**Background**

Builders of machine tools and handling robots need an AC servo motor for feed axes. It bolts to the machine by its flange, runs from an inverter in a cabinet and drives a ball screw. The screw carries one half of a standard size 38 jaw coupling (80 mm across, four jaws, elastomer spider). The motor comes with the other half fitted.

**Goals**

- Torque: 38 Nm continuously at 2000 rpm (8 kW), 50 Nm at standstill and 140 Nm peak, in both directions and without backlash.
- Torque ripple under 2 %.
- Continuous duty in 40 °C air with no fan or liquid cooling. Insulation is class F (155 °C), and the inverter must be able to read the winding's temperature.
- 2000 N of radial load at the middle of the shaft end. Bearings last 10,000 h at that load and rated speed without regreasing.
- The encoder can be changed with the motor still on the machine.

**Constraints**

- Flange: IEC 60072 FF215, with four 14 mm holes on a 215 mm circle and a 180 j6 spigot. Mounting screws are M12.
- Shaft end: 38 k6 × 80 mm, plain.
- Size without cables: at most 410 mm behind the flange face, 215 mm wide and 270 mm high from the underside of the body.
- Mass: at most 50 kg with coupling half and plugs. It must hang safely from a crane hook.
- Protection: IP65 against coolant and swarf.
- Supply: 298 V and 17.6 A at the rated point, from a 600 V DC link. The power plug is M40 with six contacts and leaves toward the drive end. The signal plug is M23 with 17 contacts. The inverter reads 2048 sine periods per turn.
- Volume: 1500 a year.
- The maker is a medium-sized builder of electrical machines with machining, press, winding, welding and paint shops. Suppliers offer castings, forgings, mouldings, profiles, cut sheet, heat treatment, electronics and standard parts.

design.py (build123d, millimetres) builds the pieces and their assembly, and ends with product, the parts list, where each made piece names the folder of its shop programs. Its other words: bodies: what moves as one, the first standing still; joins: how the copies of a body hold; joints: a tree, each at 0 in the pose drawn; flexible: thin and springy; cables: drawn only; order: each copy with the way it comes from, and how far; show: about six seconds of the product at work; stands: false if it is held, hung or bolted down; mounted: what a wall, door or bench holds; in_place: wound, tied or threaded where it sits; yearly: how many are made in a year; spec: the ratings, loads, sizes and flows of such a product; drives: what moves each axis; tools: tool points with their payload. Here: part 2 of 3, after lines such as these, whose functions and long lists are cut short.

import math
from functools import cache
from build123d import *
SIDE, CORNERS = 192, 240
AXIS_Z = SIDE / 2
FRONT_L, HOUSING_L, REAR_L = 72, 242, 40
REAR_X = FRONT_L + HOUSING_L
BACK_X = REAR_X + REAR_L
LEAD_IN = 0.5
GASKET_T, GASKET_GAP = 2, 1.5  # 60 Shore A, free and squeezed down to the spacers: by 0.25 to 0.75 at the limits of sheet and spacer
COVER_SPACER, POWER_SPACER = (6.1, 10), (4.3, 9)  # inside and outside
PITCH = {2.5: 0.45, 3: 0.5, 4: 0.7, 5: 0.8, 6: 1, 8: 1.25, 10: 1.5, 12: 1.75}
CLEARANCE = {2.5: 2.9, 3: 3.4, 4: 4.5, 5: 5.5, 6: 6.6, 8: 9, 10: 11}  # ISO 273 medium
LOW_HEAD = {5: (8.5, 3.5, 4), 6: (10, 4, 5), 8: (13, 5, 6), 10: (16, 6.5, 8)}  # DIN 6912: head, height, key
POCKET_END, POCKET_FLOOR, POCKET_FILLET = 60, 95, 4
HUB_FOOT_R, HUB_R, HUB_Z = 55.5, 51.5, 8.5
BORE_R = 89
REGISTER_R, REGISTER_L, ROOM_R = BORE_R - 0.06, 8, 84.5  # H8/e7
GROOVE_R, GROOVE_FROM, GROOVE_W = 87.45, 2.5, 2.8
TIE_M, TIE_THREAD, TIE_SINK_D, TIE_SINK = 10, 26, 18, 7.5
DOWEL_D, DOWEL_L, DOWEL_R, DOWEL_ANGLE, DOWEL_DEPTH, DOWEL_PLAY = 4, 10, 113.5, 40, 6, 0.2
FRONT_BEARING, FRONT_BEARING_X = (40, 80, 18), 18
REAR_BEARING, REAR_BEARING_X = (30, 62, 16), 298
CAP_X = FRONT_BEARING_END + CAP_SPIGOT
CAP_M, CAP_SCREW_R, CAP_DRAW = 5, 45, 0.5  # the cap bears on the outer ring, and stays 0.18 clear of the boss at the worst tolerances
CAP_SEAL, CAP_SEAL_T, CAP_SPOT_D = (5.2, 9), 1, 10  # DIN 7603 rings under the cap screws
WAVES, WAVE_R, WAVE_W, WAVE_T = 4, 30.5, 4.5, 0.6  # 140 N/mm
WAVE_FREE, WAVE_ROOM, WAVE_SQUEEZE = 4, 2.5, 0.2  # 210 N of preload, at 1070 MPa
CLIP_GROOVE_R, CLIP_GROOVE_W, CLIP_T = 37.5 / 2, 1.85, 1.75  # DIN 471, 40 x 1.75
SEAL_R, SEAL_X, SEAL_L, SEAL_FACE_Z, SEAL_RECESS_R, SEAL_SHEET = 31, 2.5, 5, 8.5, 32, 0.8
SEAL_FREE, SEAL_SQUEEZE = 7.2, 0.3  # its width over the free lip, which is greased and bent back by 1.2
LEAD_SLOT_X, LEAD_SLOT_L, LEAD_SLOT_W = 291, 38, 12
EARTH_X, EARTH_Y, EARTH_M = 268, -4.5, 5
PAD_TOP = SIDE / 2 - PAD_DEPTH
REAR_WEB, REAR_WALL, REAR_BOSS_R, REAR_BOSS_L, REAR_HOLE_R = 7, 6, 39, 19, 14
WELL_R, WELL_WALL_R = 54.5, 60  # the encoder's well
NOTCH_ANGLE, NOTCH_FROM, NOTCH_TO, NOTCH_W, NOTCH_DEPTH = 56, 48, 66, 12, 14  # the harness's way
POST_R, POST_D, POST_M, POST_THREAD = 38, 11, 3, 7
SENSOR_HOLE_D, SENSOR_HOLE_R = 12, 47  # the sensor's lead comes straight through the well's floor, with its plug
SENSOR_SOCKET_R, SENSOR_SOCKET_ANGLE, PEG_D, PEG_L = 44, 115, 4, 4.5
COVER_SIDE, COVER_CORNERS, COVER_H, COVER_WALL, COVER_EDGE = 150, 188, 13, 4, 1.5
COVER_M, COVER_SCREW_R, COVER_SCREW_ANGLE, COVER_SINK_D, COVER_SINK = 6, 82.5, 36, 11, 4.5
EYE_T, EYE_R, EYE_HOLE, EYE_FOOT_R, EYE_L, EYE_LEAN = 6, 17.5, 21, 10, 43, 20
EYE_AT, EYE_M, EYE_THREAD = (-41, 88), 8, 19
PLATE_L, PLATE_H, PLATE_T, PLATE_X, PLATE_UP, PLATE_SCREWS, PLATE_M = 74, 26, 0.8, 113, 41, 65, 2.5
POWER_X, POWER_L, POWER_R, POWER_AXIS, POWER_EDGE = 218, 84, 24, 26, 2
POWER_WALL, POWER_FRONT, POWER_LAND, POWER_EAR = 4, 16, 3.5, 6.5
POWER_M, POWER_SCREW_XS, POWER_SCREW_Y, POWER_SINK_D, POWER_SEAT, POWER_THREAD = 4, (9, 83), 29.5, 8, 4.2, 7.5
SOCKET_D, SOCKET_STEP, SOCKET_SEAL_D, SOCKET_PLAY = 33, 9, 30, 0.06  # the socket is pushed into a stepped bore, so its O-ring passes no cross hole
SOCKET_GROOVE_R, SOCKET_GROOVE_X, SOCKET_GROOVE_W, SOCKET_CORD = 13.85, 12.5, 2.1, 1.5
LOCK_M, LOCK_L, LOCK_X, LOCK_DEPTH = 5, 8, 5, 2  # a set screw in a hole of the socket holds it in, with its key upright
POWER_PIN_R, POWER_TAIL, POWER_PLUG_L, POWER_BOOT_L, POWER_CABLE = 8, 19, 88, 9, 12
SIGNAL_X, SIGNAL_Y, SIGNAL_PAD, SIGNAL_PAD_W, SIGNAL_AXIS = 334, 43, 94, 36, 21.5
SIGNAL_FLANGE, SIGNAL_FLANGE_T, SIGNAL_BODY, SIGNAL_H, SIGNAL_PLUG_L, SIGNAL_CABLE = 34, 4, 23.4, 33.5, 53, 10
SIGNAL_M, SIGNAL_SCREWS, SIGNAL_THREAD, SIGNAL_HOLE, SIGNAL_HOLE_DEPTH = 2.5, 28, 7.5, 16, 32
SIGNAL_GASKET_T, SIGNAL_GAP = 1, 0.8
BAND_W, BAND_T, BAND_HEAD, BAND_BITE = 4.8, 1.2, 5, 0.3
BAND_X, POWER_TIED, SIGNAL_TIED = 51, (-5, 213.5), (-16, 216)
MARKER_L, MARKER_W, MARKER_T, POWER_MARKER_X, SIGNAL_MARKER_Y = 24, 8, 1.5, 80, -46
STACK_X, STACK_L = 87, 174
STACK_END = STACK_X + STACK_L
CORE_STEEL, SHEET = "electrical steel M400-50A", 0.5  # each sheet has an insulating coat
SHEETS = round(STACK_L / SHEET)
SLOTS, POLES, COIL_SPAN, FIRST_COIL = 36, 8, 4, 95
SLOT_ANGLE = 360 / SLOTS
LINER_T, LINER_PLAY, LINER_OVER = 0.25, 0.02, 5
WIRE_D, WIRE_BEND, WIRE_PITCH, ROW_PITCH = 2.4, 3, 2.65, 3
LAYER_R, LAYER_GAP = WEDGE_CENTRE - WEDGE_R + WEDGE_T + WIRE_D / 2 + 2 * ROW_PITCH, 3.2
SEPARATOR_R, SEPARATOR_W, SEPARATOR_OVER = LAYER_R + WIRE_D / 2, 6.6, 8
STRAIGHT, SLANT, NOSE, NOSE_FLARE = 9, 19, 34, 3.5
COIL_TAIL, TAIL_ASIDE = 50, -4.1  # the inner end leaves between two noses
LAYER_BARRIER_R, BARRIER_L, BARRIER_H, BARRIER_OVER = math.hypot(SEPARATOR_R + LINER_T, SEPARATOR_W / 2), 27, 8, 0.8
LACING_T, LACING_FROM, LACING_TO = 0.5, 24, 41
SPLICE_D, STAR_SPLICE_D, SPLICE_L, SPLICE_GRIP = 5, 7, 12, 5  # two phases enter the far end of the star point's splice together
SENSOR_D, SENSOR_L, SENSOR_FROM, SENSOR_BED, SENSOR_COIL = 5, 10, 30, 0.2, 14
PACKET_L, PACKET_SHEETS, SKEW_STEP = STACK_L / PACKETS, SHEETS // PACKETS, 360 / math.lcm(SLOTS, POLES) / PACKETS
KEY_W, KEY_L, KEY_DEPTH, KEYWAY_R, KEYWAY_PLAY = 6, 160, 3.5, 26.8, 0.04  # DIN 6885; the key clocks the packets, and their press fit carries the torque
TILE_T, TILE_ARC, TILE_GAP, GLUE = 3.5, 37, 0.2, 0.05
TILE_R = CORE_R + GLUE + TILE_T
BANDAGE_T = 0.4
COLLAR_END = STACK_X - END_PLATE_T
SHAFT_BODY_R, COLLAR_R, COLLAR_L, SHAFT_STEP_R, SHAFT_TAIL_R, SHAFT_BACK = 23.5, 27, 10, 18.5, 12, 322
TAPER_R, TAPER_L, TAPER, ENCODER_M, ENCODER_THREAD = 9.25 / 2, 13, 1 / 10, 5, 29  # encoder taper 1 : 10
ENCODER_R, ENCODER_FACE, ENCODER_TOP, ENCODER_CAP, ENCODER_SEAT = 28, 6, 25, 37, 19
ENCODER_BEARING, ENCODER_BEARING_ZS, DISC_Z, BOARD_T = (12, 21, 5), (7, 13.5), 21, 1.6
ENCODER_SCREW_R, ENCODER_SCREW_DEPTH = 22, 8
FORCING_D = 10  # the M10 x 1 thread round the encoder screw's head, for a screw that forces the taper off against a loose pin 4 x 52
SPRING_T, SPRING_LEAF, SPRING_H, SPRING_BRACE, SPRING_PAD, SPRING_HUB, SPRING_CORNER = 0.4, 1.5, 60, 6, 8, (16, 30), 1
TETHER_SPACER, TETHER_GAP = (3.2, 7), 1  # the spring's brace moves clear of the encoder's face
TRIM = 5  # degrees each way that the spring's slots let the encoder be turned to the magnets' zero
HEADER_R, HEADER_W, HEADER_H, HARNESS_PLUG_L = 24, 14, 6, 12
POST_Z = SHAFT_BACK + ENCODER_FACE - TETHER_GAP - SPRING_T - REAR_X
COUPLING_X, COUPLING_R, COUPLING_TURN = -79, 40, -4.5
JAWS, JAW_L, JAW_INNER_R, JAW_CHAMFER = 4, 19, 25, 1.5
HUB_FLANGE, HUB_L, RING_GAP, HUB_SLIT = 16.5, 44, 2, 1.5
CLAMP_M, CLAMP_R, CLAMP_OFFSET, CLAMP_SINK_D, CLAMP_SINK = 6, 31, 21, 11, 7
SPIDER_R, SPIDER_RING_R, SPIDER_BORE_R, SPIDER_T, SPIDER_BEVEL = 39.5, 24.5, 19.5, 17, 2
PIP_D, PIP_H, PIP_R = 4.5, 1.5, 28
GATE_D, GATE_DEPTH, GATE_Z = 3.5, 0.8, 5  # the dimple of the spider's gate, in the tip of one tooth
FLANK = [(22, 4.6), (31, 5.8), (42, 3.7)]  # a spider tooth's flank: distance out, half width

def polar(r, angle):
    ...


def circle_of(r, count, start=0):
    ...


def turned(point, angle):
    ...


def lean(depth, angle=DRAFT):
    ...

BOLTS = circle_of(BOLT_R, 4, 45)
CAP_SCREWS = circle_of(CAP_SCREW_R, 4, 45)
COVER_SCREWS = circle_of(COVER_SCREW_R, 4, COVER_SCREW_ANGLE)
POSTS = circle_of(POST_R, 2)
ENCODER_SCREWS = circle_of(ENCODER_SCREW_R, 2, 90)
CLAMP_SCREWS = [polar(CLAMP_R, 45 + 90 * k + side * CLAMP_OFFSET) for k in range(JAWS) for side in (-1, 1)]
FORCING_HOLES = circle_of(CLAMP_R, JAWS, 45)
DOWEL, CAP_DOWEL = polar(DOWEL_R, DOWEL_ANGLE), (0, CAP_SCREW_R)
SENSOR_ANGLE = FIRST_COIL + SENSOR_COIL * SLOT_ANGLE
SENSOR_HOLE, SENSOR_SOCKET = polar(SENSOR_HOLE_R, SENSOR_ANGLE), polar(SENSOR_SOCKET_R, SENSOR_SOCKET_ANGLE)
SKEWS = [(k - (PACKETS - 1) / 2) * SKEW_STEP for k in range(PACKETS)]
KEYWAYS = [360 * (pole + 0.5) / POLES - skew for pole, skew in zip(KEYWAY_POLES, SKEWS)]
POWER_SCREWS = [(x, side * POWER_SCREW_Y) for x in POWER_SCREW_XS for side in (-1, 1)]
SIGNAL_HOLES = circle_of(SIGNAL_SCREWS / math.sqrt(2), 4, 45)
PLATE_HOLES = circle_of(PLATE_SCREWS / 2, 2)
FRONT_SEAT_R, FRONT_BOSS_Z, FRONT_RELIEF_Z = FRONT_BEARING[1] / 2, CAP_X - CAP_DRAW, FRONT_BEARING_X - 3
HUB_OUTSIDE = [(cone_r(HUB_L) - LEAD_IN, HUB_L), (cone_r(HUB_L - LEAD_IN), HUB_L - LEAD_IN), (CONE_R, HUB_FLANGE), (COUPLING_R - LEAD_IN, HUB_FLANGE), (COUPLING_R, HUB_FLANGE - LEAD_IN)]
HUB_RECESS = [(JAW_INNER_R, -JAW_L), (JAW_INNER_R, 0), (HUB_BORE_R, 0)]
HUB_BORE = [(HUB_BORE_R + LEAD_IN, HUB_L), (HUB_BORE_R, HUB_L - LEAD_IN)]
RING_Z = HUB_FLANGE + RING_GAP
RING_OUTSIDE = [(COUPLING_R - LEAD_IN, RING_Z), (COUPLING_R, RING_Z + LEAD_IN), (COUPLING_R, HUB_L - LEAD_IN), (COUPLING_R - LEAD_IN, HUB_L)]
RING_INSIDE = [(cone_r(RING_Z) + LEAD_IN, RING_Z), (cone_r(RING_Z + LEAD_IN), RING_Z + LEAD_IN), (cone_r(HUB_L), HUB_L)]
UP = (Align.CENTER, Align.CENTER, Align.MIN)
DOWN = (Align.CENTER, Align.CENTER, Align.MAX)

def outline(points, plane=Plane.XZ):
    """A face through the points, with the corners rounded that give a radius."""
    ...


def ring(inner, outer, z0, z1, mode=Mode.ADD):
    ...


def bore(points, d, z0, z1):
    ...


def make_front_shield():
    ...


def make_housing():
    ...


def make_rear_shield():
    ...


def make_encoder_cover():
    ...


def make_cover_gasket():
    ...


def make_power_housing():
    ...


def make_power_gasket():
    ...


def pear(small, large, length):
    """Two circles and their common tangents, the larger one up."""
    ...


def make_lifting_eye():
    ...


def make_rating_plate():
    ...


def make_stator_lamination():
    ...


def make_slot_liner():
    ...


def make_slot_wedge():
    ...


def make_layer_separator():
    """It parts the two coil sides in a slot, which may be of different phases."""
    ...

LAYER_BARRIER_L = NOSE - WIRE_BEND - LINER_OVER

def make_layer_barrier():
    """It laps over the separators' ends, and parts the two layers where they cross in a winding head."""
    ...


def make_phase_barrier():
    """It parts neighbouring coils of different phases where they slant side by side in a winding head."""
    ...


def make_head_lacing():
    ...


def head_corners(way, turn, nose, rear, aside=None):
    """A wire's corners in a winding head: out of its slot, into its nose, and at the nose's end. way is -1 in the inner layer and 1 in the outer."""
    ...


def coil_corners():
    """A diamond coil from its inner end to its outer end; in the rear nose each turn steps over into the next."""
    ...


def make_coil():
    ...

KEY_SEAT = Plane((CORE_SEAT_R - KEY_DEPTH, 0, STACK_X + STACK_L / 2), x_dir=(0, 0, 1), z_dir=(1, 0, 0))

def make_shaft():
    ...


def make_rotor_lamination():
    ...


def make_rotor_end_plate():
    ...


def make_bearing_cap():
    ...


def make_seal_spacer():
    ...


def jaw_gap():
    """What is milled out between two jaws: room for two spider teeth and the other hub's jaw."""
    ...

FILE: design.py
def make_coupling_hub():
    gap = jaw_gap()
    with BuildPart() as part:
        revolve(outline(HUB_OUTSIDE + [(COUPLING_R, -JAW_L)] + HUB_RECESS + HUB_BORE[::-1]), Axis.Z)
        with BuildSketch():
            with PolarLocations(0, JAWS):
                add(gap)
        extrude(amount=-JAW_L, mode=Mode.SUBTRACT)
        chamfer([e for e in part.edges().group_by(Axis.Z)[0] if math.hypot(e.arc_center.X, e.arc_center.Y) > 1], JAW_CHAMFER)  # lead-in for the spider
        bore(CLAMP_SCREWS, CLEARANCE[CLAMP_M], 0, HUB_FLANGE)
        bore(CLAMP_SCREWS, CLAMP_SINK_D, 0, CLAMP_SINK)
        bore(FORCING_HOLES, CLAMP_M, 0, HUB_FLANGE)  # clamp screws turned into these threads force the ring off its cone
        with Locations((0, 0, RING_Z)):  # the slit that lets the cone close on the shaft
            Box(2 * COUPLING_R, HUB_SLIT, HUB_L, align=UP, mode=Mode.SUBTRACT)
    return part.part


def make_clamping_ring():
    with BuildPart() as part:
        revolve(outline(RING_OUTSIDE + RING_INSIDE[::-1]), Axis.Z)
        bore(CLAMP_SCREWS, CLAMP_M, RING_Z, HUB_L)
    return part.part


# Bought parts

def spider_tooth_face(z, inset):
    flank = [(u, w - inset) for u, w in FLANK]
    with BuildSketch(Plane.XY.offset(z)) as sketch:
        with BuildLine():
            lower = ThreePointArc(*((u, -w) for u, w in flank))
            upper = ThreePointArc(*flank[::-1])
            Line(lower @ 1, upper @ 0)
            Line(upper @ 1, lower @ 0)
        make_face()
    return sketch.sketch


def make_spider():
    half, slope = SPIDER_T / 2, lean(SPIDER_T / 2, 1)
    with BuildPart() as tooth:
        loft([spider_tooth_face(z, inset) for z, inset in ((-half, SPIDER_BEVEL), (SPIDER_BEVEL - half, 0.05), (0, -0.1), (half - SPIDER_BEVEL, 0.05), (half, SPIDER_BEVEL))], ruled=True)
    with BuildPart() as part:
        revolve(outline([(SPIDER_BORE_R + slope, -half), (SPIDER_RING_R - slope, -half), (SPIDER_RING_R, 0), (SPIDER_RING_R - slope, half),
                         (SPIDER_BORE_R + slope, half), (SPIDER_BORE_R, 0)]), Axis.Z)
        with PolarLocations(0, 2 * JAWS):
            add(tooth.part)
        revolve(outline([(0, -half), (SPIDER_R - slope, -half), (SPIDER_R, 0), (SPIDER_R - slope, half), (0, half)]), Axis.Z, mode=Mode.INTERSECT)
        for way, start in ((1, 0), (-1, 180 / JAWS)):  # pips keep it off the hubs' faces
            with Locations(*(Plane((x, y, way * half), z_dir=(0, 0, way)) for x, y in circle_of(PIP_R, JAWS, start))):
                Cone(PIP_D / 2, PIP_D / 2 - 0.2, PIP_H, align=UP)
        with Locations(Plane((0, SPIDER_R - GATE_DEPTH, GATE_Z), z_dir=(0, 1, 0))):
            Cylinder(GATE_D / 2, 2 * GATE_DEPTH, align=UP, mode=Mode.SUBTRACT)
    return part.part


def make_magnet_tile():
    with BuildPart() as part:
        length = PACKET_L - TILE_GAP
        revolve(outline([(TILE_R - TILE_T, 0), (TILE_R, 0), (TILE_R, length), (TILE_R - TILE_T, length)], Plane.XZ.rotated((0, 0, -TILE_ARC / 2))), Axis.Z, TILE_ARC)
    return part.part


def make_key():
    with BuildPart() as part:
        with BuildSketch():
            SlotOverall(KEY_L, KEY_W)
        extrude(amount=KEY_W)
    return part.part


def make_bandage():
    with BuildPart() as part:
        ring(TILE_R + 0.02, TILE_R + BANDAGE_T, 0, STACK_L)
    return part.part


def make_inner_ring(d, outside, width, balls=9):
    """The inner ring with the balls in their cage."""
    pitch, ball = (d + outside) / 4, 0.15 * (outside - d)
    with BuildPart() as part:
        revolve(outline([(d / 2, 0, ball / 6), (pitch - 0.7 * ball, 0), (pitch - 0.7 * ball, width), (d / 2, width, ball / 6)]), Axis.Z)
        ring(pitch - 0.25 * ball, pitch + 0.25 * ball, width / 2 - 0.15 * ball, width / 2 + 0.15 * ball)
        with Locations(*((x, y, width / 2) for x, y in circle_of(pitch, balls, 10))):
            Sphere(ball)
    return part.part


def make_outer_ring(d, outside, width):
    """The outer ring with its race and its two seals."""
    pitch, ball = (d + outside) / 4, 0.15 * (outside - d)
    with BuildPart() as part:
        revolve(outline([(pitch + 0.7 * ball, 0), (outside / 2, 0, ball / 6), (outside / 2, width, ball / 6), (pitch + 0.7 * ball, width)]), Axis.Z)
        with Locations((0, 0, width / 2)):
            Torus(pitch, ball + 0.05, mode=Mode.SUBTRACT)
        for z in (0.04 * width, 0.89 * width):
            ring(pitch - 0.7 * ball + 0.05, pitch + 0.8 * ball, z, z + 0.07 * width)
    return part.part


def make_circlip():
    with BuildPart() as part:
        with BuildSketch():
            with Locations((0, -1)):
                Circle(CLIP_GROOVE_R + 3.4)
            with Locations((-4, CLIP_GROOVE_R + 2.6), (4, CLIP_GROOVE_R + 2.6)):
                Circle(3)
                Circle(1.25, mode=Mode.SUBTRACT)
            Circle(CLIP_GROOVE_R, mode=Mode.SUBTRACT)
            with Locations((0, CLIP_GROOVE_R)):
                Rectangle(3, 14, mode=Mode.SUBTRACT)
        extrude(amount=CLIP_T)
    return part.part


def make_wave_spring(steps=48):
    rise = (WAVE_ROOM + WAVE_SQUEEZE - WAVE_T) / 2
    rims = [Edge.make_spline([Vector(*polar(r, 360 * k / steps), rise * (1 - math.cos(2 * math.pi * WAVES * k / steps))) for k in range(steps)], periodic=True)
            for r in (WAVE_R - WAVE_W, WAVE_R)]
    with BuildPart() as part:
        add(Solid.extrude(Face.make_surface_from_curves(*rims), (0, 0, WAVE_T)))
    return part.part


SEAL_BORE_R = FRONT_BEARING[0] / 2 - 0.02


def make_seal_case():
    t, deep = SEAL_SHEET, SEAL_L
    with BuildPart() as part:
        revolve(outline([(SEAL_BORE_R, deep), (SEAL_BORE_R, 0, 1), (SEAL_R - 4, 0, 2), (SEAL_R, 3, 2), (SEAL_R, deep), (SEAL_R - t, deep), (SEAL_R - t, 3.4),
                         (SEAL_R - 4.3, t), (SEAL_BORE_R + t, t), (SEAL_BORE_R + t, deep)]), Axis.Z)
    return part.part


def make_seal_lip():
    r, tip = SEAL_BORE_R + SEAL_SHEET, SEAL_FACE_Z - SEAL_X + SEAL_SQUEEZE
    with BuildPart() as part:
        revolve(outline([(r, SEAL_SHEET), (r + 4, SEAL_SHEET), (r + 4, 2.2), (r + 3, 2.6), (r + 8.4, tip - 0.9), (r + 7.9, tip), (r + 1.5, 3.4), (r, 3.4)]), Axis.Z)
    return part.part


def make_o_ring(groove_r, bore_r, cord):
    with BuildPart() as part:
        Torus((groove_r + bore_r) / 2, cord / 2)
    return part.part


def make_washer(inside, outside, thickness):
    with BuildPart() as part:
        ring(inside / 2, outside / 2, 0, thickness)
    return part.part


def make_dowel():
    with BuildPart() as part:
        Cylinder(DOWEL_D / 2, DOWEL_L, align=UP)
        chamfer(part.edges().filter_by(GeomType.CIRCLE), 0.4)
    return part.part


def make_screw(m, length, head=None):
    across, high, key = head or ({2.5: 4.5, 3: 5.5, 4: 7, 5: 8.5, 6: 10}[m], m, {2.5: 2, 3: 2.5, 4: 3, 5: 4, 6: 5}[m])
    tip = min(0.12 * m, 0.6)
    with BuildPart() as part:
        revolve(outline([(0, -length), (m / 2 - tip, -length), (m / 2, tip - length), (m / 2, 0), (across / 2, 0), (across / 2, high - m / 10),
                         (across / 2 - m / 10, high), (0, high)]), Axis.Z)
        with BuildSketch(Plane.XY.offset(high)):
            RegularPolygon(key / 2, 6, major_radius=False)
        extrude(amount=-0.55 * high, mode=Mode.SUBTRACT)
    return part.part


def make_set_screw():
    with BuildPart() as part:
        Cylinder(LOCK_M / 2, LOCK_L, align=DOWN)
        chamfer(part.edges().filter_by(GeomType.CIRCLE), 0.6)
        with BuildSketch():
            RegularPolygon(LOCK_M / 4, 6, major_radius=False)
        extrude(amount=-3, mode=Mode.SUBTRACT)
    return part.part


def make_plate_screw(length=5):
    with BuildPart() as part:
        revolve(outline([(0, -length), (PLATE_M / 2, -length), (PLATE_M / 2, 0), (2.25, 0), (2.25, 1.6, 0.7), (0, 1.6)]), Axis.Z)
        with Locations((0, 0, 1.6)):
            Box(5, 0.6, 1.4, rotation=(0, 0, -55), mode=Mode.SUBTRACT)
    return part.part


def make_torque_spring():
    """Four narrow leaves round a cross brace, two on the posts and two on the encoder: stiff in twist, soft across and along the axis."""
    width, travel, tab = 2 * POST_R, 2 * lean(POST_R, TRIM), (SPRING_H + SPRING_PAD) / 2 - ENCODER_SCREW_R
    with BuildPart() as part:
        with BuildSketch() as sketch:
            Rectangle(width + SPRING_LEAF, SPRING_H + SPRING_LEAF)
            Rectangle(width - SPRING_LEAF, SPRING_H - SPRING_LEAF, mode=Mode.SUBTRACT)
            for side in (-1, 1):
                Rectangle(math.hypot(width, SPRING_H) + SPRING_BRACE / 2, SPRING_BRACE, rotation=side * math.degrees(math.atan2(SPRING_H, width)))
            Circle(SPRING_HUB[1] / 2)
            with Locations(*POSTS):
                Rectangle(SPRING_PAD, SPRING_PAD + travel)
            with PolarLocations(SPRING_H / 2, 2, 90):
                Rectangle(tab, SPRING_PAD, align=(Align.MAX, Align.CENTER))
            fillet(sketch.vertices(), SPRING_CORNER)
            Circle(SPRING_HUB[0] / 2, mode=Mode.SUBTRACT)
            with Locations(*POSTS):
                SlotCenterToCenter(travel, CLEARANCE[POST_M], rotation=90, mode=Mode.SUBTRACT)
        extrude(amount=SPRING_T)
        bore(ENCODER_SCREWS, CLEARANCE[POST_M], 0, SPRING_T)
    return part.part


def make_encoder_body():
    seat = ENCODER_BEARING[1] / 2
    with BuildPart() as part:
        revolve(outline([(seat - 0.8, ENCODER_FACE), (ENCODER_R, ENCODER_FACE, 1), (ENCODER_R, ENCODER_TOP), (ENCODER_R - 4, ENCODER_TOP), (ENCODER_R - 4, ENCODER_SEAT),
                         (seat, ENCODER_SEAT), (seat, ENCODER_BEARING_ZS[0]), (seat - 0.8, ENCODER_BEARING_ZS[0])]), Axis.Z)
        bore(ENCODER_SCREWS, POST_M, ENCODER_FACE, ENCODER_FACE + ENCODER_SCREW_DEPTH)
    return part.part


def make_encoder_shaft():
    r, tip, shoulder = ENCODER_BEARING[0] / 2, 2 - TAPER_L, ENCODER_BEARING_ZS[1] + ENCODER_BEARING[2]
    with BuildPart() as part:
        revolve(outline([(2.7, tip), (TAPER_R + TAPER * tip / 2, tip), (TAPER_R, 0), (TAPER_R, 3), (r, 3), (r, shoulder), (r + 1.2, shoulder), (r + 1.2, ENCODER_SEAT),
                         (r + 4, ENCODER_SEAT), (r + 4, DISC_Z), (r + 1, DISC_Z), (r + 1, ENCODER_TOP + 1), (FORCING_D / 2, ENCODER_TOP + 1), (FORCING_D / 2, ENCODER_SEAT), (2.7, ENCODER_SEAT)]), Axis.Z)
    return part.part


def make_code_disc():
    with BuildPart() as part:
        ring(ENCODER_BEARING[0] / 2 + 1, ENCODER_R - 6, DISC_Z, DISC_Z + 1.5)
    return part.part


def make_scanning_board():
    top = ENCODER_TOP + BOARD_T
    with BuildPart() as part:
        ring(8.5, ENCODER_R - 1.5, ENCODER_TOP, top)
        with Locations((-17, 0, ENCODER_TOP)):  # the optical sensor, over the disc's tracks
            Box(8, 8, 2, align=DOWN)
        with Locations(Plane.XY.offset(top)):
            with PolarLocations(17, 3, 90, 270):  # amplifiers and line driver
                Box(7, 9, 1.6, align=UP)
            with Locations((HEADER_R - 4, 0)):  # keyed side-entry header
                Box(8, HEADER_W, HEADER_H, align=UP)
        with Locations((HEADER_R, 0, top + HEADER_H / 2)):
            Box(10, HEADER_W - 2, HEADER_H - 2, mode=Mode.SUBTRACT)
            Box(10, 2, HEADER_H, align=UP, mode=Mode.SUBTRACT)
    return part.part


def make_harness_plug():
    with BuildPart() as part:
        with Locations((HARNESS_PLUG_L / 2, 0)):
            Box(HARNESS_PLUG_L, HEADER_W - 2, HEADER_H - 2)
            Box(HARNESS_PLUG_L, 2, HEADER_H / 2, align=UP)
    return part.part


def make_encoder_cap():
    with BuildPart() as part:
        revolve(outline([(ENCODER_R, ENCODER_TOP), (ENCODER_R, ENCODER_CAP, 2), (5.5, ENCODER_CAP), (5.5, ENCODER_CAP - 1.2), (ENCODER_R - 1.2, ENCODER_CAP - 1.2),
                         (ENCODER_R - 1.2, ENCODER_TOP)]), Axis.Z)
        with Locations((ENCODER_R, 0, ENCODER_TOP)):
            Box(10, HEADER_W, BOARD_T + HEADER_H + 1, align=UP, mode=Mode.SUBTRACT)
    return part.part


SENSOR_R = LAYER_R - 2 * ROW_PITCH - (WIRE_D + SENSOR_D) / 2 + SENSOR_BED


def make_temperature_sensor():
    """Its outer sleeve beds on the inside of a rear nose, away from the coils' ends and joints."""
    with BuildPart() as part:
        with BuildSketch():
            with Locations((SENSOR_R, 0)):
                Circle(SENSOR_D / 2)
            with Locations((LAYER_R - 2 * ROW_PITCH, 0)):
                Circle(WIRE_D / 2 + 0.03, mode=Mode.SUBTRACT)
        extrude(amount=SENSOR_L)
    return part.part


SENSOR_PLUG, SENSOR_PLUG_L, SENSOR_SOCKET_WALL = (6, 8), 14, 1.2


def make_sensor_plug():
    with BuildPart() as part:
        Box(*SENSOR_PLUG, SENSOR_PLUG_L, align=UP)
        with Locations((SENSOR_PLUG[0] / 2, 0)):  # key
            Box(SENSOR_SOCKET_WALL, 2, SENSOR_PLUG_L, align=UP)
    return part.part


def make_sensor_socket():
    with BuildPart() as part:
        Box(*(size + 2 * SENSOR_SOCKET_WALL for size in SENSOR_PLUG), SENSOR_PLUG_L, align=UP)
        Cylinder(PEG_D / 2 + 0.04, PEG_L, align=DOWN)
        with Locations((0, 0, SENSOR_PLUG_L / 2)):
            add(make_sensor_plug(), mode=Mode.SUBTRACT)
    return part.part


def make_splice(d):
    with BuildPart() as part:
        revolve(outline([(WIRE_D / 2, 0), (d / 2, 0), (d / 2, SPLICE_L), (0, SPLICE_L), (0, SPLICE_GRIP + 0.5), (WIRE_D / 2, SPLICE_GRIP + 0.5)]), Axis.Z)
    return part.part


LUG_T, LUG_L, LUG_BARREL, WASHER_T = 1, 13, 2.8, 0.6


def make_toothed_washer():
    with BuildPart() as part:
        with BuildSketch():
            Circle(5)
            Circle(2.65, mode=Mode.SUBTRACT)
            with PolarLocations(5, 8):
                Rectangle(2.6, 1.4, mode=Mode.SUBTRACT)
        extrude(amount=WASHER_T)
    return part.part


def make_earth_lug():
    with BuildPart() as part:
        with BuildSketch():
            Circle(5)
            Rectangle(LUG_L, 4, align=(Align.MAX, Align.CENTER))
            Circle(2.65, mode=Mode.SUBTRACT)
        extrude(amount=LUG_T)
        with Locations(Plane((-LUG_L, 0, LUG_BARREL + 0.2), z_dir=(1, 0, 0))):
            Cylinder(LUG_BARREL, 6, align=UP)
            Cylinder(1.8, 5, align=UP, mode=Mode.SUBTRACT)
    return part.part


POWER_PINS = circle_of(POWER_PIN_R, 4)  # W, U, V and earth
BRAKE_PINS = circle_of(3, 2)  # unused


def make_power_socket():
    """Size 1.5 round socket: M40 x 1.5 for the plug's nut."""
    spigot, nose, end = (SOCKET_D - SOCKET_PLAY) / 2, (SOCKET_SEAL_D - SOCKET_PLAY) / 2, POWER_FRONT - 1
    with BuildPart() as part:
        revolve(outline([(0, -4), (17, -4), (17, -20), (19.4, -20), (20, -19.4), (20, 0), (spigot, 0), (spigot, SOCKET_STEP - LEAD_IN), (nose, SOCKET_STEP - LEAD_IN),
                         (nose, end), (13, end), (13, end + 2), (0, end + 2)]), Axis.Z)
        ring(SOCKET_GROOVE_R, spigot, SOCKET_GROOVE_X - SOCKET_GROOVE_W / 2, SOCKET_GROOVE_X + SOCKET_GROOVE_W / 2, Mode.SUBTRACT)
        with Locations(Plane((SOCKET_D / 2 - LOCK_DEPTH, 0, LOCK_X), z_dir=(1, 0, 0))):
            Cylinder(LOCK_M / 2 + 0.05, LOCK_L, align=UP, mode=Mode.SUBTRACT)
        for pins, r in ((POWER_PINS, 1.8), (BRAKE_PINS, 1)):
            with Locations(*((x, y, -16) for x, y in pins)):
                Cylinder(r, 16 + POWER_TAIL, align=UP)
        with Locations((0, 17, -20)):  # key
            Box(2.6, 3, 16, align=UP)
    return part.part


def make_power_plug():
    with BuildPart() as part:
        revolve(outline([(0, -4.5), (16.9, -4.5), (16.9, -20), (20, -20), (20, -0.5), (22.5, -0.5, 0.8), (22.5, -28, 0.8), (20.5, -28), (20.5, -29), (22, -29), (22, -35),
                         (21.3, -36), (21.3, -68), (20.5, -68), (20.5, -69), (21.5, -69), (21, -POWER_PLUG_L, 3), (17, -POWER_PLUG_L), (17, 6 - POWER_PLUG_L), (0, 6 - POWER_PLUG_L)]), Axis.Z)
        with BuildSketch(Plane.XY.offset(-2)):  # flutes of the coupling nut
            with PolarLocations(24.6, 24):
                Circle(2.8)
        extrude(amount=-24, mode=Mode.SUBTRACT)
        with BuildSketch(Plane.XY.offset(-38)):  # spanner flats
            with PolarLocations(21.7, 10):
                Rectangle(2, 12)
        extrude(amount=-28, mode=Mode.SUBTRACT)
        bore(POWER_PINS, 3.6, -17, 0)
        bore(BRAKE_PINS, 2, -17, 0)
        with Locations((0, 17, -20)):
            Box(3, 3.4, 16, align=UP, mode=Mode.SUBTRACT)
    return part.part


def make_power_boot():
    with BuildPart() as part:
        end = -POWER_PLUG_L - POWER_BOOT_L
        revolve(outline([(POWER_CABLE / 2, 6 - POWER_PLUG_L), (17, 6 - POWER_PLUG_L), (17, end, 8), (POWER_CABLE / 2, end)]), Axis.Z)
    return part.part


SIGNAL_MOUTH = Plane((0, -SIGNAL_BODY / 2, SIGNAL_AXIS), z_dir=(0, -1, 0))
SIGNAL_BARREL, SIGNAL_TAIL = 14, 5


def make_signal_socket():
    """Angle socket: M23 x 1, 17 pins."""
    with BuildPart() as part:
        with BuildSketch():
            RectangleRounded(SIGNAL_FLANGE, SIGNAL_FLANGE, 3.5)
        extrude(amount=SIGNAL_FLANGE_T)
        with BuildSketch():
            RectangleRounded(SIGNAL_BODY, SIGNAL_BODY, 3)
        extrude(amount=SIGNAL_H)
        chamfer(part.edges().group_by(Axis.Z)[-1], 0.6)
        Cylinder(SIGNAL_HOLE / 2 - 0.2, SIGNAL_TAIL, align=DOWN)
        bore(SIGNAL_HOLES, CLEARANCE[SIGNAL_M], 0, SIGNAL_FLANGE_T)
        with Locations(SIGNAL_MOUTH):
            Cylinder(11.5, SIGNAL_BARREL, align=UP)
        with BuildSketch(SIGNAL_MOUTH.offset(SIGNAL_BARREL)):
            Circle(9.5)
        extrude(amount=-8, mode=Mode.SUBTRACT)
    return part.part


def make_signal_gasket():
    with BuildPart() as part:
        with BuildSketch():
            RectangleRounded(SIGNAL_FLANGE, SIGNAL_FLANGE, 3.5)
            Circle(SIGNAL_HOLE / 2, mode=Mode.SUBTRACT)
        extrude(amount=SIGNAL_GASKET_T)
        bore(SIGNAL_HOLES, CLEARANCE[SIGNAL_M], 0, SIGNAL_GASKET_T)
    return part.part


def make_signal_plug(ridges=44):
    end = SIGNAL_PLUG_L
    with BuildPart() as part:
        revolve(outline([(0, 6), (9.4, 6), (9.4, SIGNAL_BARREL), (11.5, SIGNAL_BARREL), (11.5, 1), (12.6, 1), (12.6, 20), (11.5, 20), (11.5, 21), (12.5, 21), (12.5, 40),
                         (12, 41), (12, end, 1.5), (8.5, end), (8.5, end - 2), (SIGNAL_CABLE / 2, end - 1), (SIGNAL_CABLE / 2, end - 6), (0, end - 6)]), Axis.Z)
        with BuildSketch(Plane.XY.offset(2)):  # the nut's straight knurl
            Polygon(*(polar(13.3 - 0.6 * (k % 2), 180 * k / ridges) for k in range(2 * ridges)), align=None)
            Circle(12, mode=Mode.SUBTRACT)
        extrude(amount=16)
    return part.part

def make_cable_tie():
    with BuildPart() as part:
        for grow, mode in ((BAND_T - BAND_BITE, Mode.ADD), (-BAND_BITE, Mode.SUBTRACT)):
            extrude(pear(SIGNAL_CABLE / 2 + grow, POWER_CABLE / 2 + grow, math.dist(POWER_TIED, SIGNAL_TIED)), BAND_W / 2, both=True, mode=mode)
        with Locations((0, -(SIGNAL_CABLE + BAND_T + BAND_HEAD) / 2)):
            Box(BAND_HEAD, BAND_HEAD, BAND_W + 2 * BAND_T)
    return part.part


def make_cable_marker(d):
    with BuildPart() as part:
        ring(d / 2 - BAND_BITE, d / 2 - BAND_BITE + BAND_T, -BAND_W / 2, BAND_W / 2)
        with Locations((0, (d + BAND_T + MARKER_T) / 2, (MARKER_L - BAND_W) / 2)):
            Box(MARKER_W, MARKER_T, MARKER_L)
        with Locations(((d + BAND_T + BAND_HEAD) / 2, 0)):
            Box(BAND_HEAD, BAND_HEAD, BAND_W + BAND_T)
    return part.part


# Places

def on_axis(x, turn=0.0, at=(0, 0), forward=False):
    """On or beside the motor's axis; forward: a screw whose head looks toward the shaft end."""
    return Location(Plane((x, at[0], AXIS_Z + at[1]), x_dir=(0, 1, 0), z_dir=(-1 if forward else 1, 0, 0))) * Rot(0, 0, turn)


def spot(x, r, angle):
    y, z = polar(r, angle)
    return [x, y, AXIS_Z + z]


def barrier_place(way, rear):
    """In a coil's own coordinates: against its slant, on the side of the next coil."""
    start, end, _ = head_corners(way, 1, NOSE, rear)
    along, radial = (end - start).normalized(), Vector(*polar(1, way * COIL_SPAN * SLOT_ANGLE / 2))
    normal = along.cross(radial).normalized()
    normal *= math.copysign(1, normal.Y)
    away = (radial - along * along.dot(radial)).normalized() * way
    return Location(Plane((start + end) / 2 + normal * WIRE_D / 2 + away * (BARRIER_H / 2 - BARRIER_OVER), x_dir=along, z_dir=normal))


# The coils' phases repeat every nine slots; current enters a + coil at its outer end and a - coil at its inner end.
BELTS = ["+U", "+U", "-W", "+V", "+V", "-U", "+W", "+W", "-V"] * (POLES // 2)
PHASES = {"W": (-3, 1), "U": (1, -1), "V": (3, 1)}  # the first coil, and the way round
CHAINS = [[k for k in range(first, first + way * SLOTS, way) if BELTS[k % SLOTS][1] == phase] for phase, (first, way) in PHASES.items()]
STAR = sorted((chain[-1] + SLOTS // 2) % SLOTS - SLOTS // 2 for chain in CHAINS)
SPLICED = [chain[0] for chain in CHAINS] + [STAR[1]]
PHASE_ENDS = [k for k in range(SLOTS) if BELTS[k][1] != BELTS[(k + 1) % SLOTS][1]]
INNER_END, OUTER_END = (tuple(coil_corners()[k])[:2] for k in (0, -1))
COIL_ANGLES = [FIRST_COIL + k * SLOT_ANGLE for k in range(SLOTS)]
SLOT_ANGLES = [angle - COIL_SPAN * SLOT_ANGLE / 2 for angle in COIL_ANGLES]
NORTH, SOUTH = ([(packet, skew + 360 * (pole + 0.5) / POLES) for packet, skew in enumerate(SKEWS) for pole in range(first, POLES, 2)] for first in (0, 1))
SQUEEZE = (GASKET_T - GASKET_GAP) / 2
PAD_Z = AXIS_Z + PAD_TOP
POWER_Z = PAD_Z + GASKET_GAP
POWER_UP = POWER_Z + POWER_AXIS - AXIS_Z
SIGNAL_Z = AXIS_Z + SIGNAL_PAD + SIGNAL_GAP
COVER_X = BACK_X + GASKET_GAP
SPRING_X = REAR_X + POST_Z
WELL_X = REAR_X + REAR_WEB
HARNESS_X = SHAFT_BACK + ENCODER_TOP + BOARD_T + HEADER_H / 2
TAIL_X = STACK_END + COIL_TAIL
SPLICE_X = TAIL_X - SPLICE_GRIP
SENSOR_X = STACK_END + SENSOR_FROM
SCREW_L = {"Front shield screw": 30, "Rear shield screw": 55, "Cap screw": 35, "Cover screw": 20, "Eye screw": 20}
SCREW_M = {"Front shield screw": TIE_M, "Rear shield screw": TIE_M, "Cap screw": CAP_M, "Cover screw": COVER_M, "Eye screw": EYE_M}

if __name__ == "__main__":
    low = {name: make_screw(m, SCREW_L[name], LOW_HEAD[m]) for name, m in SCREW_M.items()}
    stator_lamination, rotor_lamination, coil, liner, wedge = make_stator_lamination(), make_rotor_lamination(), make_coil(), make_slot_liner(), make_slot_wedge()
    north_tile, south_tile, end_plate = make_magnet_tile(), make_magnet_tile(), make_rotor_end_plate()
    o_ring, dowel, plate_screw = make_o_ring(GROOVE_R, BORE_R, 2), make_dowel(), make_plate_screw()
    clamp_screw, power_screw, signal_screw, spring_screw = make_screw(CLAMP_M, 30), make_screw(POWER_M, 12), make_screw(SIGNAL_M, 10), make_screw(POST_M, 6)
    cover_spacer, power_spacer, cap_seal = make_washer(*COVER_SPACER, GASKET_GAP), make_washer(*POWER_SPACER, GASKET_GAP), make_washer(*CAP_SEAL, CAP_SEAL_T)
    separator, layer_barrier, phase_barrier, lacing, splice = make_layer_separator(), make_layer_barrier(), make_phase_barrier(), make_head_lacing(), make_splice(SPLICE_D)
    barrier_places = [barrier_place(way, rear) for rear in (False, True) for way in (-1, 1)]
    encoder_inner, encoder_outer = make_inner_ring(*ENCODER_BEARING), make_outer_ring(*ENCODER_BEARING)
    tether_spacer = make_washer(*TETHER_SPACER, TETHER_GAP)
    encoder_bearings = [on_axis(SHAFT_BACK + z) for z in ENCODER_BEARING_ZS]
    signal = Location((SIGNAL_X, SIGNAL_Y, SIGNAL_Z))
    plate = Location(Plane((PLATE_X, -SIDE / 2, AXIS_Z + PLATE_UP), x_dir=(1, 0, 0), z_dir=(0, -1, 0)))
    assembly = Compound(children=[
        on_axis(FRONT_L) * make_housing(),  # Housing-1
        on_axis(0) * make_front_shield(),  # Front shield-1
        on_axis(REAR_X) * make_rear_shield(),  # Rear shield-1
        on_axis(COVER_X) * make_encoder_cover(),  # Encoder cover-1
        on_axis(BACK_X - SQUEEZE) * make_cover_gasket(),  # Cover gasket-1
        *[on_axis(BACK_X, at=p) * cover_spacer for p in COVER_SCREWS],  # Cover spacer
        *[on_axis(x) * o_ring for x in (FRONT_L + GROOVE_FROM + GROOVE_W / 2, REAR_X - GROOVE_FROM - GROOVE_W / 2)],  # O-ring
        *[on_axis(x, at=DOWEL) * dowel for x in (FRONT_L + DOWEL_DEPTH - DOWEL_L, REAR_X - DOWEL_DEPTH)],  # Dowel
        on_axis(FRONT_BOSS_Z - DOWEL_DEPTH, at=CAP_DOWEL) * dowel,  # Dowel-3
        *[on_axis(POCKET_END, at=p, forward=True) * low["Front shield screw"] for p in BOLTS],  # Front shield screw
        *[on_axis(BACK_X - TIE_SINK, at=p) * low["Rear shield screw"] for p in BOLTS],  # Rear shield screw
        *[on_axis(COVER_X + COVER_H - COVER_SINK, at=p) * low["Cover screw"] for p in COVER_SCREWS],  # Cover screw
        on_axis(BACK_X, EYE_LEAN, EYE_AT) * make_lifting_eye(),  # Lifting eye-1
        on_axis(BACK_X + EYE_T, at=EYE_AT) * low["Eye screw"],  # Eye screw-1
        plate * make_rating_plate(),  # Rating plate-1
        *[plate * Location((x, y, PLATE_T)) * plate_screw for x, y in PLATE_HOLES],  # Plate screw
        *[on_axis(STACK_X + k * SHEET) * stator_lamination for k in range(SHEETS)],  # Stator lamination
        *[on_axis(STACK_X - LINER_OVER, angle) * liner for angle in SLOT_ANGLES],  # Slot liner
        *[on_axis(STACK_X, angle) * coil for angle in COIL_ANGLES],  # Coil
        *[on_axis(STACK_X - LINER_OVER, angle) * wedge for angle in SLOT_ANGLES],  # Slot wedge
        *[on_axis(STACK_X + STACK_L / 2, angle) * Location((SEPARATOR_R, 0, 0), (0, 90, 0)) * separator for angle in SLOT_ANGLES],  # Layer separator
        *[on_axis(x) * layer_barrier for x in (STACK_X - LINER_OVER - LAYER_BARRIER_L, STACK_END + LINER_OVER)],  # Layer barrier
        *[on_axis(STACK_X, COIL_ANGLES[k]) * place * phase_barrier for k in PHASE_ENDS for place in barrier_places],  # Phase barrier
        *[on_axis(x) * lacing for x in (STACK_X - LACING_TO, STACK_END + LACING_FROM)],  # Head lacing
        *[on_axis(SPLICE_X, at=turned(OUTER_END, COIL_ANGLES[k])) * splice for k in SPLICED[:-1]],  # Splice
        on_axis(SPLICE_X, at=turned(OUTER_END, COIL_ANGLES[SPLICED[-1]])) * make_splice(STAR_SPLICE_D),  # Star splice-1
        on_axis(SENSOR_X, SENSOR_ANGLE) * make_temperature_sensor(),  # Temperature sensor-1
        on_axis(WELL_X, SENSOR_SOCKET_ANGLE, SENSOR_SOCKET) * make_sensor_socket(),  # Sensor socket-1
        on_axis(WELL_X + SENSOR_PLUG_L / 2, SENSOR_SOCKET_ANGLE, SENSOR_SOCKET) * make_sensor_plug(),  # Sensor plug-1
        on_axis(0) * make_shaft(),  # Shaft-1
        on_axis(0) * Location(KEY_SEAT) * make_key(),  # Key-1
        *[on_axis(STACK_X + k * SHEET, -KEYWAYS[k // PACKET_SHEETS]) * rotor_lamination for k in range(SHEETS)],  # Rotor lamination
        *[on_axis(STACK_X + packet * PACKET_L + TILE_GAP / 2, angle) * north_tile for packet, angle in NORTH],  # North magnet tile
        *[on_axis(STACK_X + packet * PACKET_L + TILE_GAP / 2, angle) * south_tile for packet, angle in SOUTH],  # South magnet tile
        *[on_axis(x) * end_plate for x in (COLLAR_END, STACK_END)],  # Rotor end plate
        on_axis(STACK_X) * make_bandage(),  # Bandage-1
        on_axis(FRONT_BEARING_X) * make_inner_ring(*FRONT_BEARING),  # Front bearing inner ring-1
        on_axis(FRONT_BEARING_X) * make_outer_ring(*FRONT_BEARING),  # Front bearing outer ring-1
        on_axis(REAR_BEARING_X) * make_inner_ring(*REAR_BEARING),  # Rear bearing inner ring-1
        on_axis(REAR_BEARING_X) * make_outer_ring(*REAR_BEARING),  # Rear bearing outer ring-1
        on_axis(CAP_X) * make_bearing_cap(),  # Bearing cap-1
        *[on_axis(HUB_Z, at=p) * cap_seal for p in CAP_SCREWS],  # Sealing washer
        *[on_axis(HUB_Z, at=p, forward=True) * low["Cap screw"] for p in CAP_SCREWS],  # Cap screw
        on_axis(FRONT_BEARING_X - CLIP_T) * make_circlip(),  # Circlip-1
        on_axis(REAR_X - WAVE_SQUEEZE / 2) * make_wave_spring(),  # Wave spring-1
        on_axis(SEAL_X + SEAL_L) * make_seal_spacer(),  # Seal spacer-1
        on_axis(SEAL_X) * make_seal_case(),  # Shaft seal case-1
        on_axis(SEAL_X) * make_seal_lip(),  # Shaft seal lip-1
        on_axis(SHAFT_BACK) * make_encoder_body(),  # Encoder body-1
        on_axis(SHAFT_BACK) * make_encoder_shaft(),  # Encoder shaft-1
        *[place * encoder_inner for place in encoder_bearings],  # Encoder bearing inner ring
        *[place * encoder_outer for place in encoder_bearings],  # Encoder bearing outer ring
        on_axis(SHAFT_BACK) * make_code_disc(),  # Code disc-1
        on_axis(SHAFT_BACK, NOTCH_ANGLE) * make_scanning_board(),  # Scanning board-1
        on_axis(SHAFT_BACK, NOTCH_ANGLE) * make_encoder_cap(),  # Encoder cap-1
        on_axis(SHAFT_BACK + ENCODER_SEAT) * make_screw(ENCODER_M, 45),  # Encoder screw-1
        on_axis(SPRING_X) * make_torque_spring(),  # Torque spring-1
        *[on_axis(SPRING_X + SPRING_T, at=p) * tether_spacer for p in ENCODER_SCREWS],  # Tether spacer
        *[on_axis(SPRING_X, at=p, forward=True) * spring_screw for p in ENCODER_SCREWS],  # Tether screw
        *[on_axis(SPRING_X + SPRING_T, at=p) * spring_screw for p in POSTS],  # Tether screw
        on_axis(HARNESS_X, NOTCH_ANGLE) * Location((HEADER_R - 5, 0, 0)) * make_harness_plug(),  # Harness plug-1
        Location((POWER_X, 0, POWER_Z)) * make_power_housing(),  # Power housing-1
        Location((POWER_X, 0, PAD_Z - SQUEEZE)) * make_power_gasket(),  # Power gasket-1
        *[Location((POWER_X + x, y, PAD_Z)) * power_spacer for x, y in POWER_SCREWS],  # Power housing spacer
        *[Location((POWER_X + x, y, POWER_Z + POWER_SEAT)) * power_screw for x, y in POWER_SCREWS],  # Power housing screw
        on_axis(POWER_X, at=(0, POWER_UP)) * make_power_socket(),  # Power socket-1
        on_axis(POWER_X + SOCKET_GROOVE_X, at=(0, POWER_UP)) * make_o_ring(SOCKET_GROOVE_R, SOCKET_SEAL_D / 2, SOCKET_CORD),  # Socket O-ring-1
        Location((POWER_X + LOCK_X, SOCKET_D / 2 - LOCK_DEPTH + LOCK_L, POWER_Z + POWER_AXIS), (-90, 0, 0)) * make_set_screw(),  # Set screw-1
        on_axis(POWER_X, at=(0, POWER_UP)) * make_power_plug(),  # Power plug-1
        on_axis(POWER_X, at=(0, POWER_UP)) * make_power_boot(),  # Power plug grommet-1
        Location((EARTH_X, EARTH_Y, PAD_Z), (0, 0, 180)) * make_earth_lug(),  # Earth lug-1
        Location((EARTH_X, EARTH_Y, PAD_Z + LUG_T)) * make_toothed_washer(),  # Toothed washer-1
        Location((EARTH_X, EARTH_Y, PAD_Z + LUG_T + WASHER_T)) * make_screw(EARTH_M, 8),  # Earth screw-1
        signal * make_signal_socket(),  # Signal socket-1
        signal * Location((0, 0, -(SIGNAL_GAP + SIGNAL_GASKET_T) / 2)) * make_signal_gasket(),  # Signal gasket-1
        *[signal * Location((x, y, SIGNAL_FLANGE_T)) * signal_screw for x, y in SIGNAL_HOLES],  # Signal socket screw
        signal * Location(SIGNAL_MOUTH) * make_signal_plug(),  # Signal plug-1
        Location(Plane((BAND_X, *SIGNAL_TIED), x_dir=(0, POWER_TIED[1] - SIGNAL_TIED[1], SIGNAL_TIED[0] - POWER_TIED[0]), z_dir=(1, 0, 0))) * make_cable_tie(),  # Cable tie-1
        on_axis(POWER_MARKER_X, at=(0, POWER_UP)) * make_cable_marker(POWER_CABLE),  # Power cable tag-1
        Location((SIGNAL_X, SIGNAL_MARKER_Y, SIGNAL_Z + SIGNAL_AXIS), (-90, 0, -105)) * make_cable_marker(SIGNAL_CABLE),  # Signal cable tag-1
        on_axis(COUPLING_X, COUPLING_TURN) * make_coupling_hub(),  # Coupling hub-1
        on_axis(COUPLING_X, COUPLING_TURN) * make_clamping_ring(),  # Clamping ring-1
        *[on_axis(COUPLING_X + CLAMP_SINK, at=turned(p, COUPLING_TURN), forward=True) * clamp_screw for p in CLAMP_SCREWS],  # Clamp screw
        on_axis(COUPLING_X - PIP_H - SPIDER_T / 2, COUPLING_TURN + 90 / JAWS) * make_spider(),  # Spider-1
    ])


def copies(name, count, first=1):
    return [f"{name}-{k}" for k in range(first, first + count)]


def thread(male, d, start, end, pitch=None):
    return {"male": male, "d": d, "pitch": pitch or PITCH[d], "from": list(start), "to": list(end)}


def cable(d, finish, *points):
    return {"d": d, "finish": finish, "through": [["frame", list(p), list(way)] for p, way in points]}


def put(names, way, travel):
    return {"put": [names] if isinstance(names, str) else names, "from": list(way), "travel": travel}


def stacked(names):
    return [{"put": names[:1]}, *(put(name, BACK, 2) for name in names[1:])]


def tile_steps(packet):
    count = POLES // 2
    return [put(name, (0, *polar(1, angle)), 12) for pole, places in (("North", NORTH), ("South", SOUTH))
            for name, (_, angle) in zip(copies(f"{pole} magnet tile", count, packet * count + 1), places[packet * count:])]


FORWARD, BACK, ABOVE, BELOW, NEAR, FAR = (-1, 0, 0), (1, 0, 0), (0, 0, 1), (0, 0, -1), (0, -1, 0), (0, 1, 0)

# Inner wiring
LEADS = [(13.5, 0, "black rubber"), (2.5, 0, "red rubber"), (-13.5, 5, "blue rubber")]  # W, U, V: the lane in the slot, and how much further back it turns
LEAD_D, LEAD_R, LEAD_BEND = 3.5, 82.3, 10.5
LOOP_X, LOOP_Z, LOOP_SHIFT = 268, POWER_Z + 22, 2  # a service loop of 66 in each lead, so that the socket is wired outside its housing
SLEEVE_D, JUMPER_BEND, JUMPER_TIER = 3, 7, 3.5  # each phase's sleeved runs from coil to coil lie in a tier of their own
SENSOR_CABLE = 2.5


def coil_end(k, entering):
    y, z = turned(OUTER_END if (BELTS[k % SLOTS][0] == "+") == entering else INNER_END, COIL_ANGLES[k % SLOTS])
    return Vector(SPLICE_X + SPLICE_L if k in SPLICED and (entering or k == STAR[1]) else TAIL_X, y, AXIS_Z + z)


def jumper(finish, tier, a, b):
    across = Vector(0, b.Y - a.Y, b.Z - a.Z)
    along, bend, x = across.normalized(), min(JUMPER_BEND, across.length / 2 - 0.5), TAIL_X + 1 + tier * JUMPER_TIER
    near, far, top = Vector(x, a.Y, a.Z), Vector(x, b.Y, b.Z), Vector(bend, 0, 0)
    return cable(SLEEVE_D, finish, (a, BACK), (near, BACK), (near + top + along * bend, along), (far + top - along * bend, along), (far, FORWARD), (b, FORWARD))


def loop_to_pin(lane, pin):
    """Once round under the power housing's vault, and on to a contact of the socket."""
    ways = (FORWARD, BELOW, BACK, ABOVE, FORWARD)
    turn = [((LOOP_X + u, lane + LOOP_SHIFT * (k / 2 - 1), LOOP_Z + v), way) for k, way in enumerate(ways) for u, v in [polar(LEAD_BEND, 90 + 90 * k)]]
    return [*turn, ((POWER_X + POWER_TAIL, pin[0], AXIS_Z + POWER_UP + pin[1]), FORWARD)]


def phase_lead(start, lane, further, finish, pin):
    """From its splice it turns back, runs forward over the winding head and rises through the slot."""
    over = Vector(start.X, lane, AXIS_Z + math.sqrt(LEAD_R ** 2 - lane ** 2))
    crown = (start + over) / 2 + Vector(LEAD_BEND + further, 0, 0)
    return cable(LEAD_D, finish, (start, BACK), (crown, (over - start).normalized()), (over, FORWARD), ((REAR_X - REGISTER_L - 2, lane, over.Z), FORWARD),
                 ((LEAD_SLOT_X + 1, lane, PAD_Z - 5), (-0.45, 0, 0.9)), *loop_to_pin(lane, pin))


def winding_cables():
    """Each phase is wound without a break, from its lead's splice once round the stator, through its twelve coils, to the star point's splice."""
    cables = [jumper("white rubber", len(PHASES), coil_end(k, False), coil_end(STAR[1], False)) for k in STAR[::2]]
    for tier, (chain, lead, pin) in enumerate(zip(CHAINS, LEADS, POWER_PINS)):
        cables += [jumper(lead[-1], tier, coil_end(a, False), coil_end(b, True)) for a, b in zip(chain, chain[1:])]
        cables.append(phase_lead(coil_end(chain[0], True), *lead, pin))
    return cables


def earth_lead():
    x, z = EARTH_X + LUG_L, PAD_Z + LUG_BARREL + 0.2
    return cable(LEAD_D, "#9bb52a plastic", ((x - 4, EARTH_Y, z), BACK), ((x, EARTH_Y, z), BACK), ((x + LEAD_BEND, EARTH_Y, z + LEAD_BEND), ABOVE),
                 *loop_to_pin(EARTH_Y, POWER_PINS[-1]))


def round_the_well(x, r, angle, rising=0.0):
    return spot(x, r, angle), (rising, *polar(1, angle - 90))


def sensor_cables():
    """Two cores in a sleeve of their own: from the sensor through the well's floor, with 120 of slack, to its plug, and from its socket to the signal socket."""
    plug_x = WELL_X + 1.5 * SENSOR_PLUG_L
    return [cable(SENSOR_CABLE, "white rubber", (spot(SENSOR_X + SENSOR_L, SENSOR_R, SENSOR_ANGLE), BACK), (spot(REAR_X + 3, SENSOR_HOLE_R, SENSOR_ANGLE), BACK),
                  (spot(plug_x - 4, SENSOR_HOLE_R, SENSOR_ANGLE), BACK), *(round_the_well(plug_x + 9, SENSOR_HOLE_R, angle) for angle in (SENSOR_ANGLE - 15, 180, SENSOR_SOCKET_ANGLE + 14)),
                  (spot(plug_x, SENSOR_SOCKET_R, SENSOR_SOCKET_ANGLE), FORWARD)),
            cable(SENSOR_CABLE, "white rubber", round_the_well(WELL_X + 4, SENSOR_SOCKET_R, SENSOR_SOCKET_ANGLE - 6), round_the_well(BACK_X - 17, SENSOR_SOCKET_R - 3, 80, 0.6),
                  (spot(BACK_X - 10, WELL_WALL_R - 4, NOTCH_ANGLE + 3.5), (0, *polar(1, NOTCH_ANGLE))), ((SIGNAL_X + 2, SIGNAL_Y - 4, SIGNAL_Z - SIGNAL_TAIL), ABOVE))]


LABELLED = [((300, -82.5, 200), (-1, -0.25, -0.13)), ((275, -85, 198), (-1, 0, -0.05)), ((238, -80.5, 197.7), (-1, 0.23, 0))]  # the signal cable under its label
ENCODER = "rotary encoder ERN 1387, 2048 periods, 1 Vpp, 5 V 0.7 W"  # its own stator coupling is replaced by two M3 holes for the torque spring, and the bore round its screw's head is threaded M10 x 1
ENCODER_TURNING = ["Encoder shaft-1", "Code disc-1", *copies("Encoder bearing inner ring", 2)]
ENCODER_FIXED = ["Encoder body-1", "Scanning board-1", "Encoder cap-1", *copies("Encoder bearing outer ring", 2)]
MOTOR_GRADE = "clearance C3, FKM seals, high-temperature grease"
SHAFT_SEAL = f"axial shaft seal 40 x 62, {SEAL_FREE} wide free and 6 fitted, FKM lip in a steel case"
SENSOR_CONNECTOR = "keyed wire connector, 2 poles, 3 mm pitch"
POWER_PLUG = "power cable plug size 1.5, M40, 6 poles, 630 V 70 A, with cable clamp"
PAINT, GREEN, FILM = "#3d4144 paint", "#3f8a72 plastic", "#efe9d2 plastic"
STATOR_SHEETS, ROTOR_SHEETS = copies("Stator lamination", SHEETS), copies("Rotor lamination", SHEETS)
BARRIERS = copies("Phase barrier", 4 * len(PHASE_ENDS))
SPLICES = [*copies("Splice", len(PHASES)), "Star splice-1"]

product = {
    "name": "AC servo motor 1FT6105 with jaw coupling half",
    "yearly": 1500,
    "pieces": {
        "Housing": {"folder": "housing", "material": "aluminium 6063-T6", "finish": PAINT},
        "Front shield": {"folder": "front_shield", "material": "aluminium A356", "finish": PAINT},  # flange face and dish are masked and stay bare
        "Rear shield": {"folder": "rear_shield", "material": "aluminium A356", "finish": PAINT},
        "Encoder cover": {"folder": "encoder_cover", "material": "aluminium A356", "finish": PAINT},
        "Power housing": {"folder": "power_housing", "material": "aluminium A356", "finish": PAINT},
        "Cover gasket": {"folder": "cover_gasket", "material": "rubber FKM", "finish": "black rubber"},
        "Power gasket": {"folder": "power_gasket", "material": "rubber FKM", "finish": "black rubber"},
        "Lifting eye": {"folder": "lifting_eye", "material": "alloy steel 42CrMo4", "finish": PAINT},  # plate as sold, tempered to a yield of 750 MPa
        "Rating plate": {"folder": "rating_plate", "material": "stainless steel 304", "finish": "stainless steel"},
        "Stator lamination": {"folder": "stator_lamination", "material": CORE_STEEL, "finish": "steel"},
        "Rotor lamination": {"folder": "rotor_lamination", "material": CORE_STEEL, "finish": "steel"},
        "Slot liner": {"folder": "slot_liner", "material": "PPSU", "finish": FILM},
        "Slot wedge": {"folder": "slot_wedge", "material": "PPSU", "finish": "#d9c58f plastic", "flexible": True},
        "Layer separator": {"folder": "layer_separator", "material": "PPSU", "finish": FILM, "flexible": True},
        "Layer barrier": {"folder": "layer_barrier", "material": "PPSU", "finish": FILM, "flexible": True},
        "Phase barrier": {"folder": "phase_barrier", "material": "PPSU", "finish": FILM, "flexible": True},
        "Coil": {"folder": "coil", "material": "copper", "finish": "copper", "flexible": True},  # inverter-grade enamelled wire, grade 2, class 200
        "Shaft": {"folder": "shaft", "material": "steel C45", "finish": "steel"},
        "Rotor end plate": {"folder": "rotor_end_plate", "material": "stainless steel 304", "finish": "stainless steel"},
        "Bearing cap": {"folder": "bearing_cap", "material": "steel C45", "finish": "steel"},
        "Seal spacer": {"folder": "seal_spacer", "material": "structural steel S355", "finish": "steel"},
        "Torque spring": {"folder": "torque_spring", "material": "stainless spring steel 301", "finish": "stainless steel"},
        "Coupling hub": {"folder": "coupling_hub", "material": "aluminium 7075-T6", "finish": "aluminium"},
        "Clamping ring": {"folder": "clamping_ring", "material": "steel C45", "finish": "steel"},
        "Spider": {"bought": "jaw coupling spider, size 38, polyurethane 98 Shore A, 325 Nm", "material": "TPU", "finish": "#d8303a plastic"},
        **{f"{pole} magnet tile": {"bought": f"NdFeB N38UH arc magnet 29 x 35 x 3.5, magnetised across its thickness, {pole.lower()} outside", "finish": "nickel", "grams": 26.3}
           for pole in ("North", "South")},
        "Key": {"bought": f"parallel key DIN 6885 A {KEY_W} x {KEY_W} x {KEY_L}", "material": "steel C45", "finish": "steel"},
        "Head lacing": {"bought": "glass-fibre lacing tape 0.25 x 17, two layers, class H", "finish": "#cfc48e plastic", "grams": 8},
        "Splice": {"bought": "crimp splice 4 to 6 mm2 in a glass-silicone sleeve, 4 kV", "material": "copper", "finish": "white plastic", "grams": 1},
        "Star splice": {"bought": "step-down crimp splice, 6 to 10 mm2 and 4 to 6 mm2, in a glass-silicone sleeve, 4 kV", "material": "copper", "finish": "white plastic", "grams": 2},
        "Bandage": {"bought": "glass-fibre banding tape 0.2 x 20, two layers", "finish": "#cfc48e plastic", "grams": 45},
        "Front bearing inner ring": {"bought": f"ball bearing 6208-2RS, 40 x 80 x 18, {MOTOR_GRADE}", "finish": "steel", "grams": 180},
        "Front bearing outer ring": {"bought": f"ball bearing 6208-2RS, 40 x 80 x 18, {MOTOR_GRADE}", "finish": "steel", "grams": 190},
        "Rear bearing inner ring": {"bought": f"ball bearing 6206-2RS, 30 x 62 x 16, {MOTOR_GRADE}", "finish": "steel", "grams": 95},
        "Rear bearing outer ring": {"bought": f"ball bearing 6206-2RS, 30 x 62 x 16, {MOTOR_GRADE}", "finish": "steel", "grams": 105},
        "Circlip": {"bought": "circlip DIN 471 40 x 1.75", "material": "spring steel", "finish": "blackened steel", "flexible": True},
        "Wave spring": {"bought": f"wave washer 61 x 52 x {WAVE_T}, {WAVES} waves, free height {WAVE_FREE}, 210 N at {WAVE_ROOM}",
                        "material": "spring steel", "finish": "blackened steel", "flexible": True},
        "Shaft seal case": {"bought": SHAFT_SEAL, "material": "steel DC01", "finish": "zinc steel"},
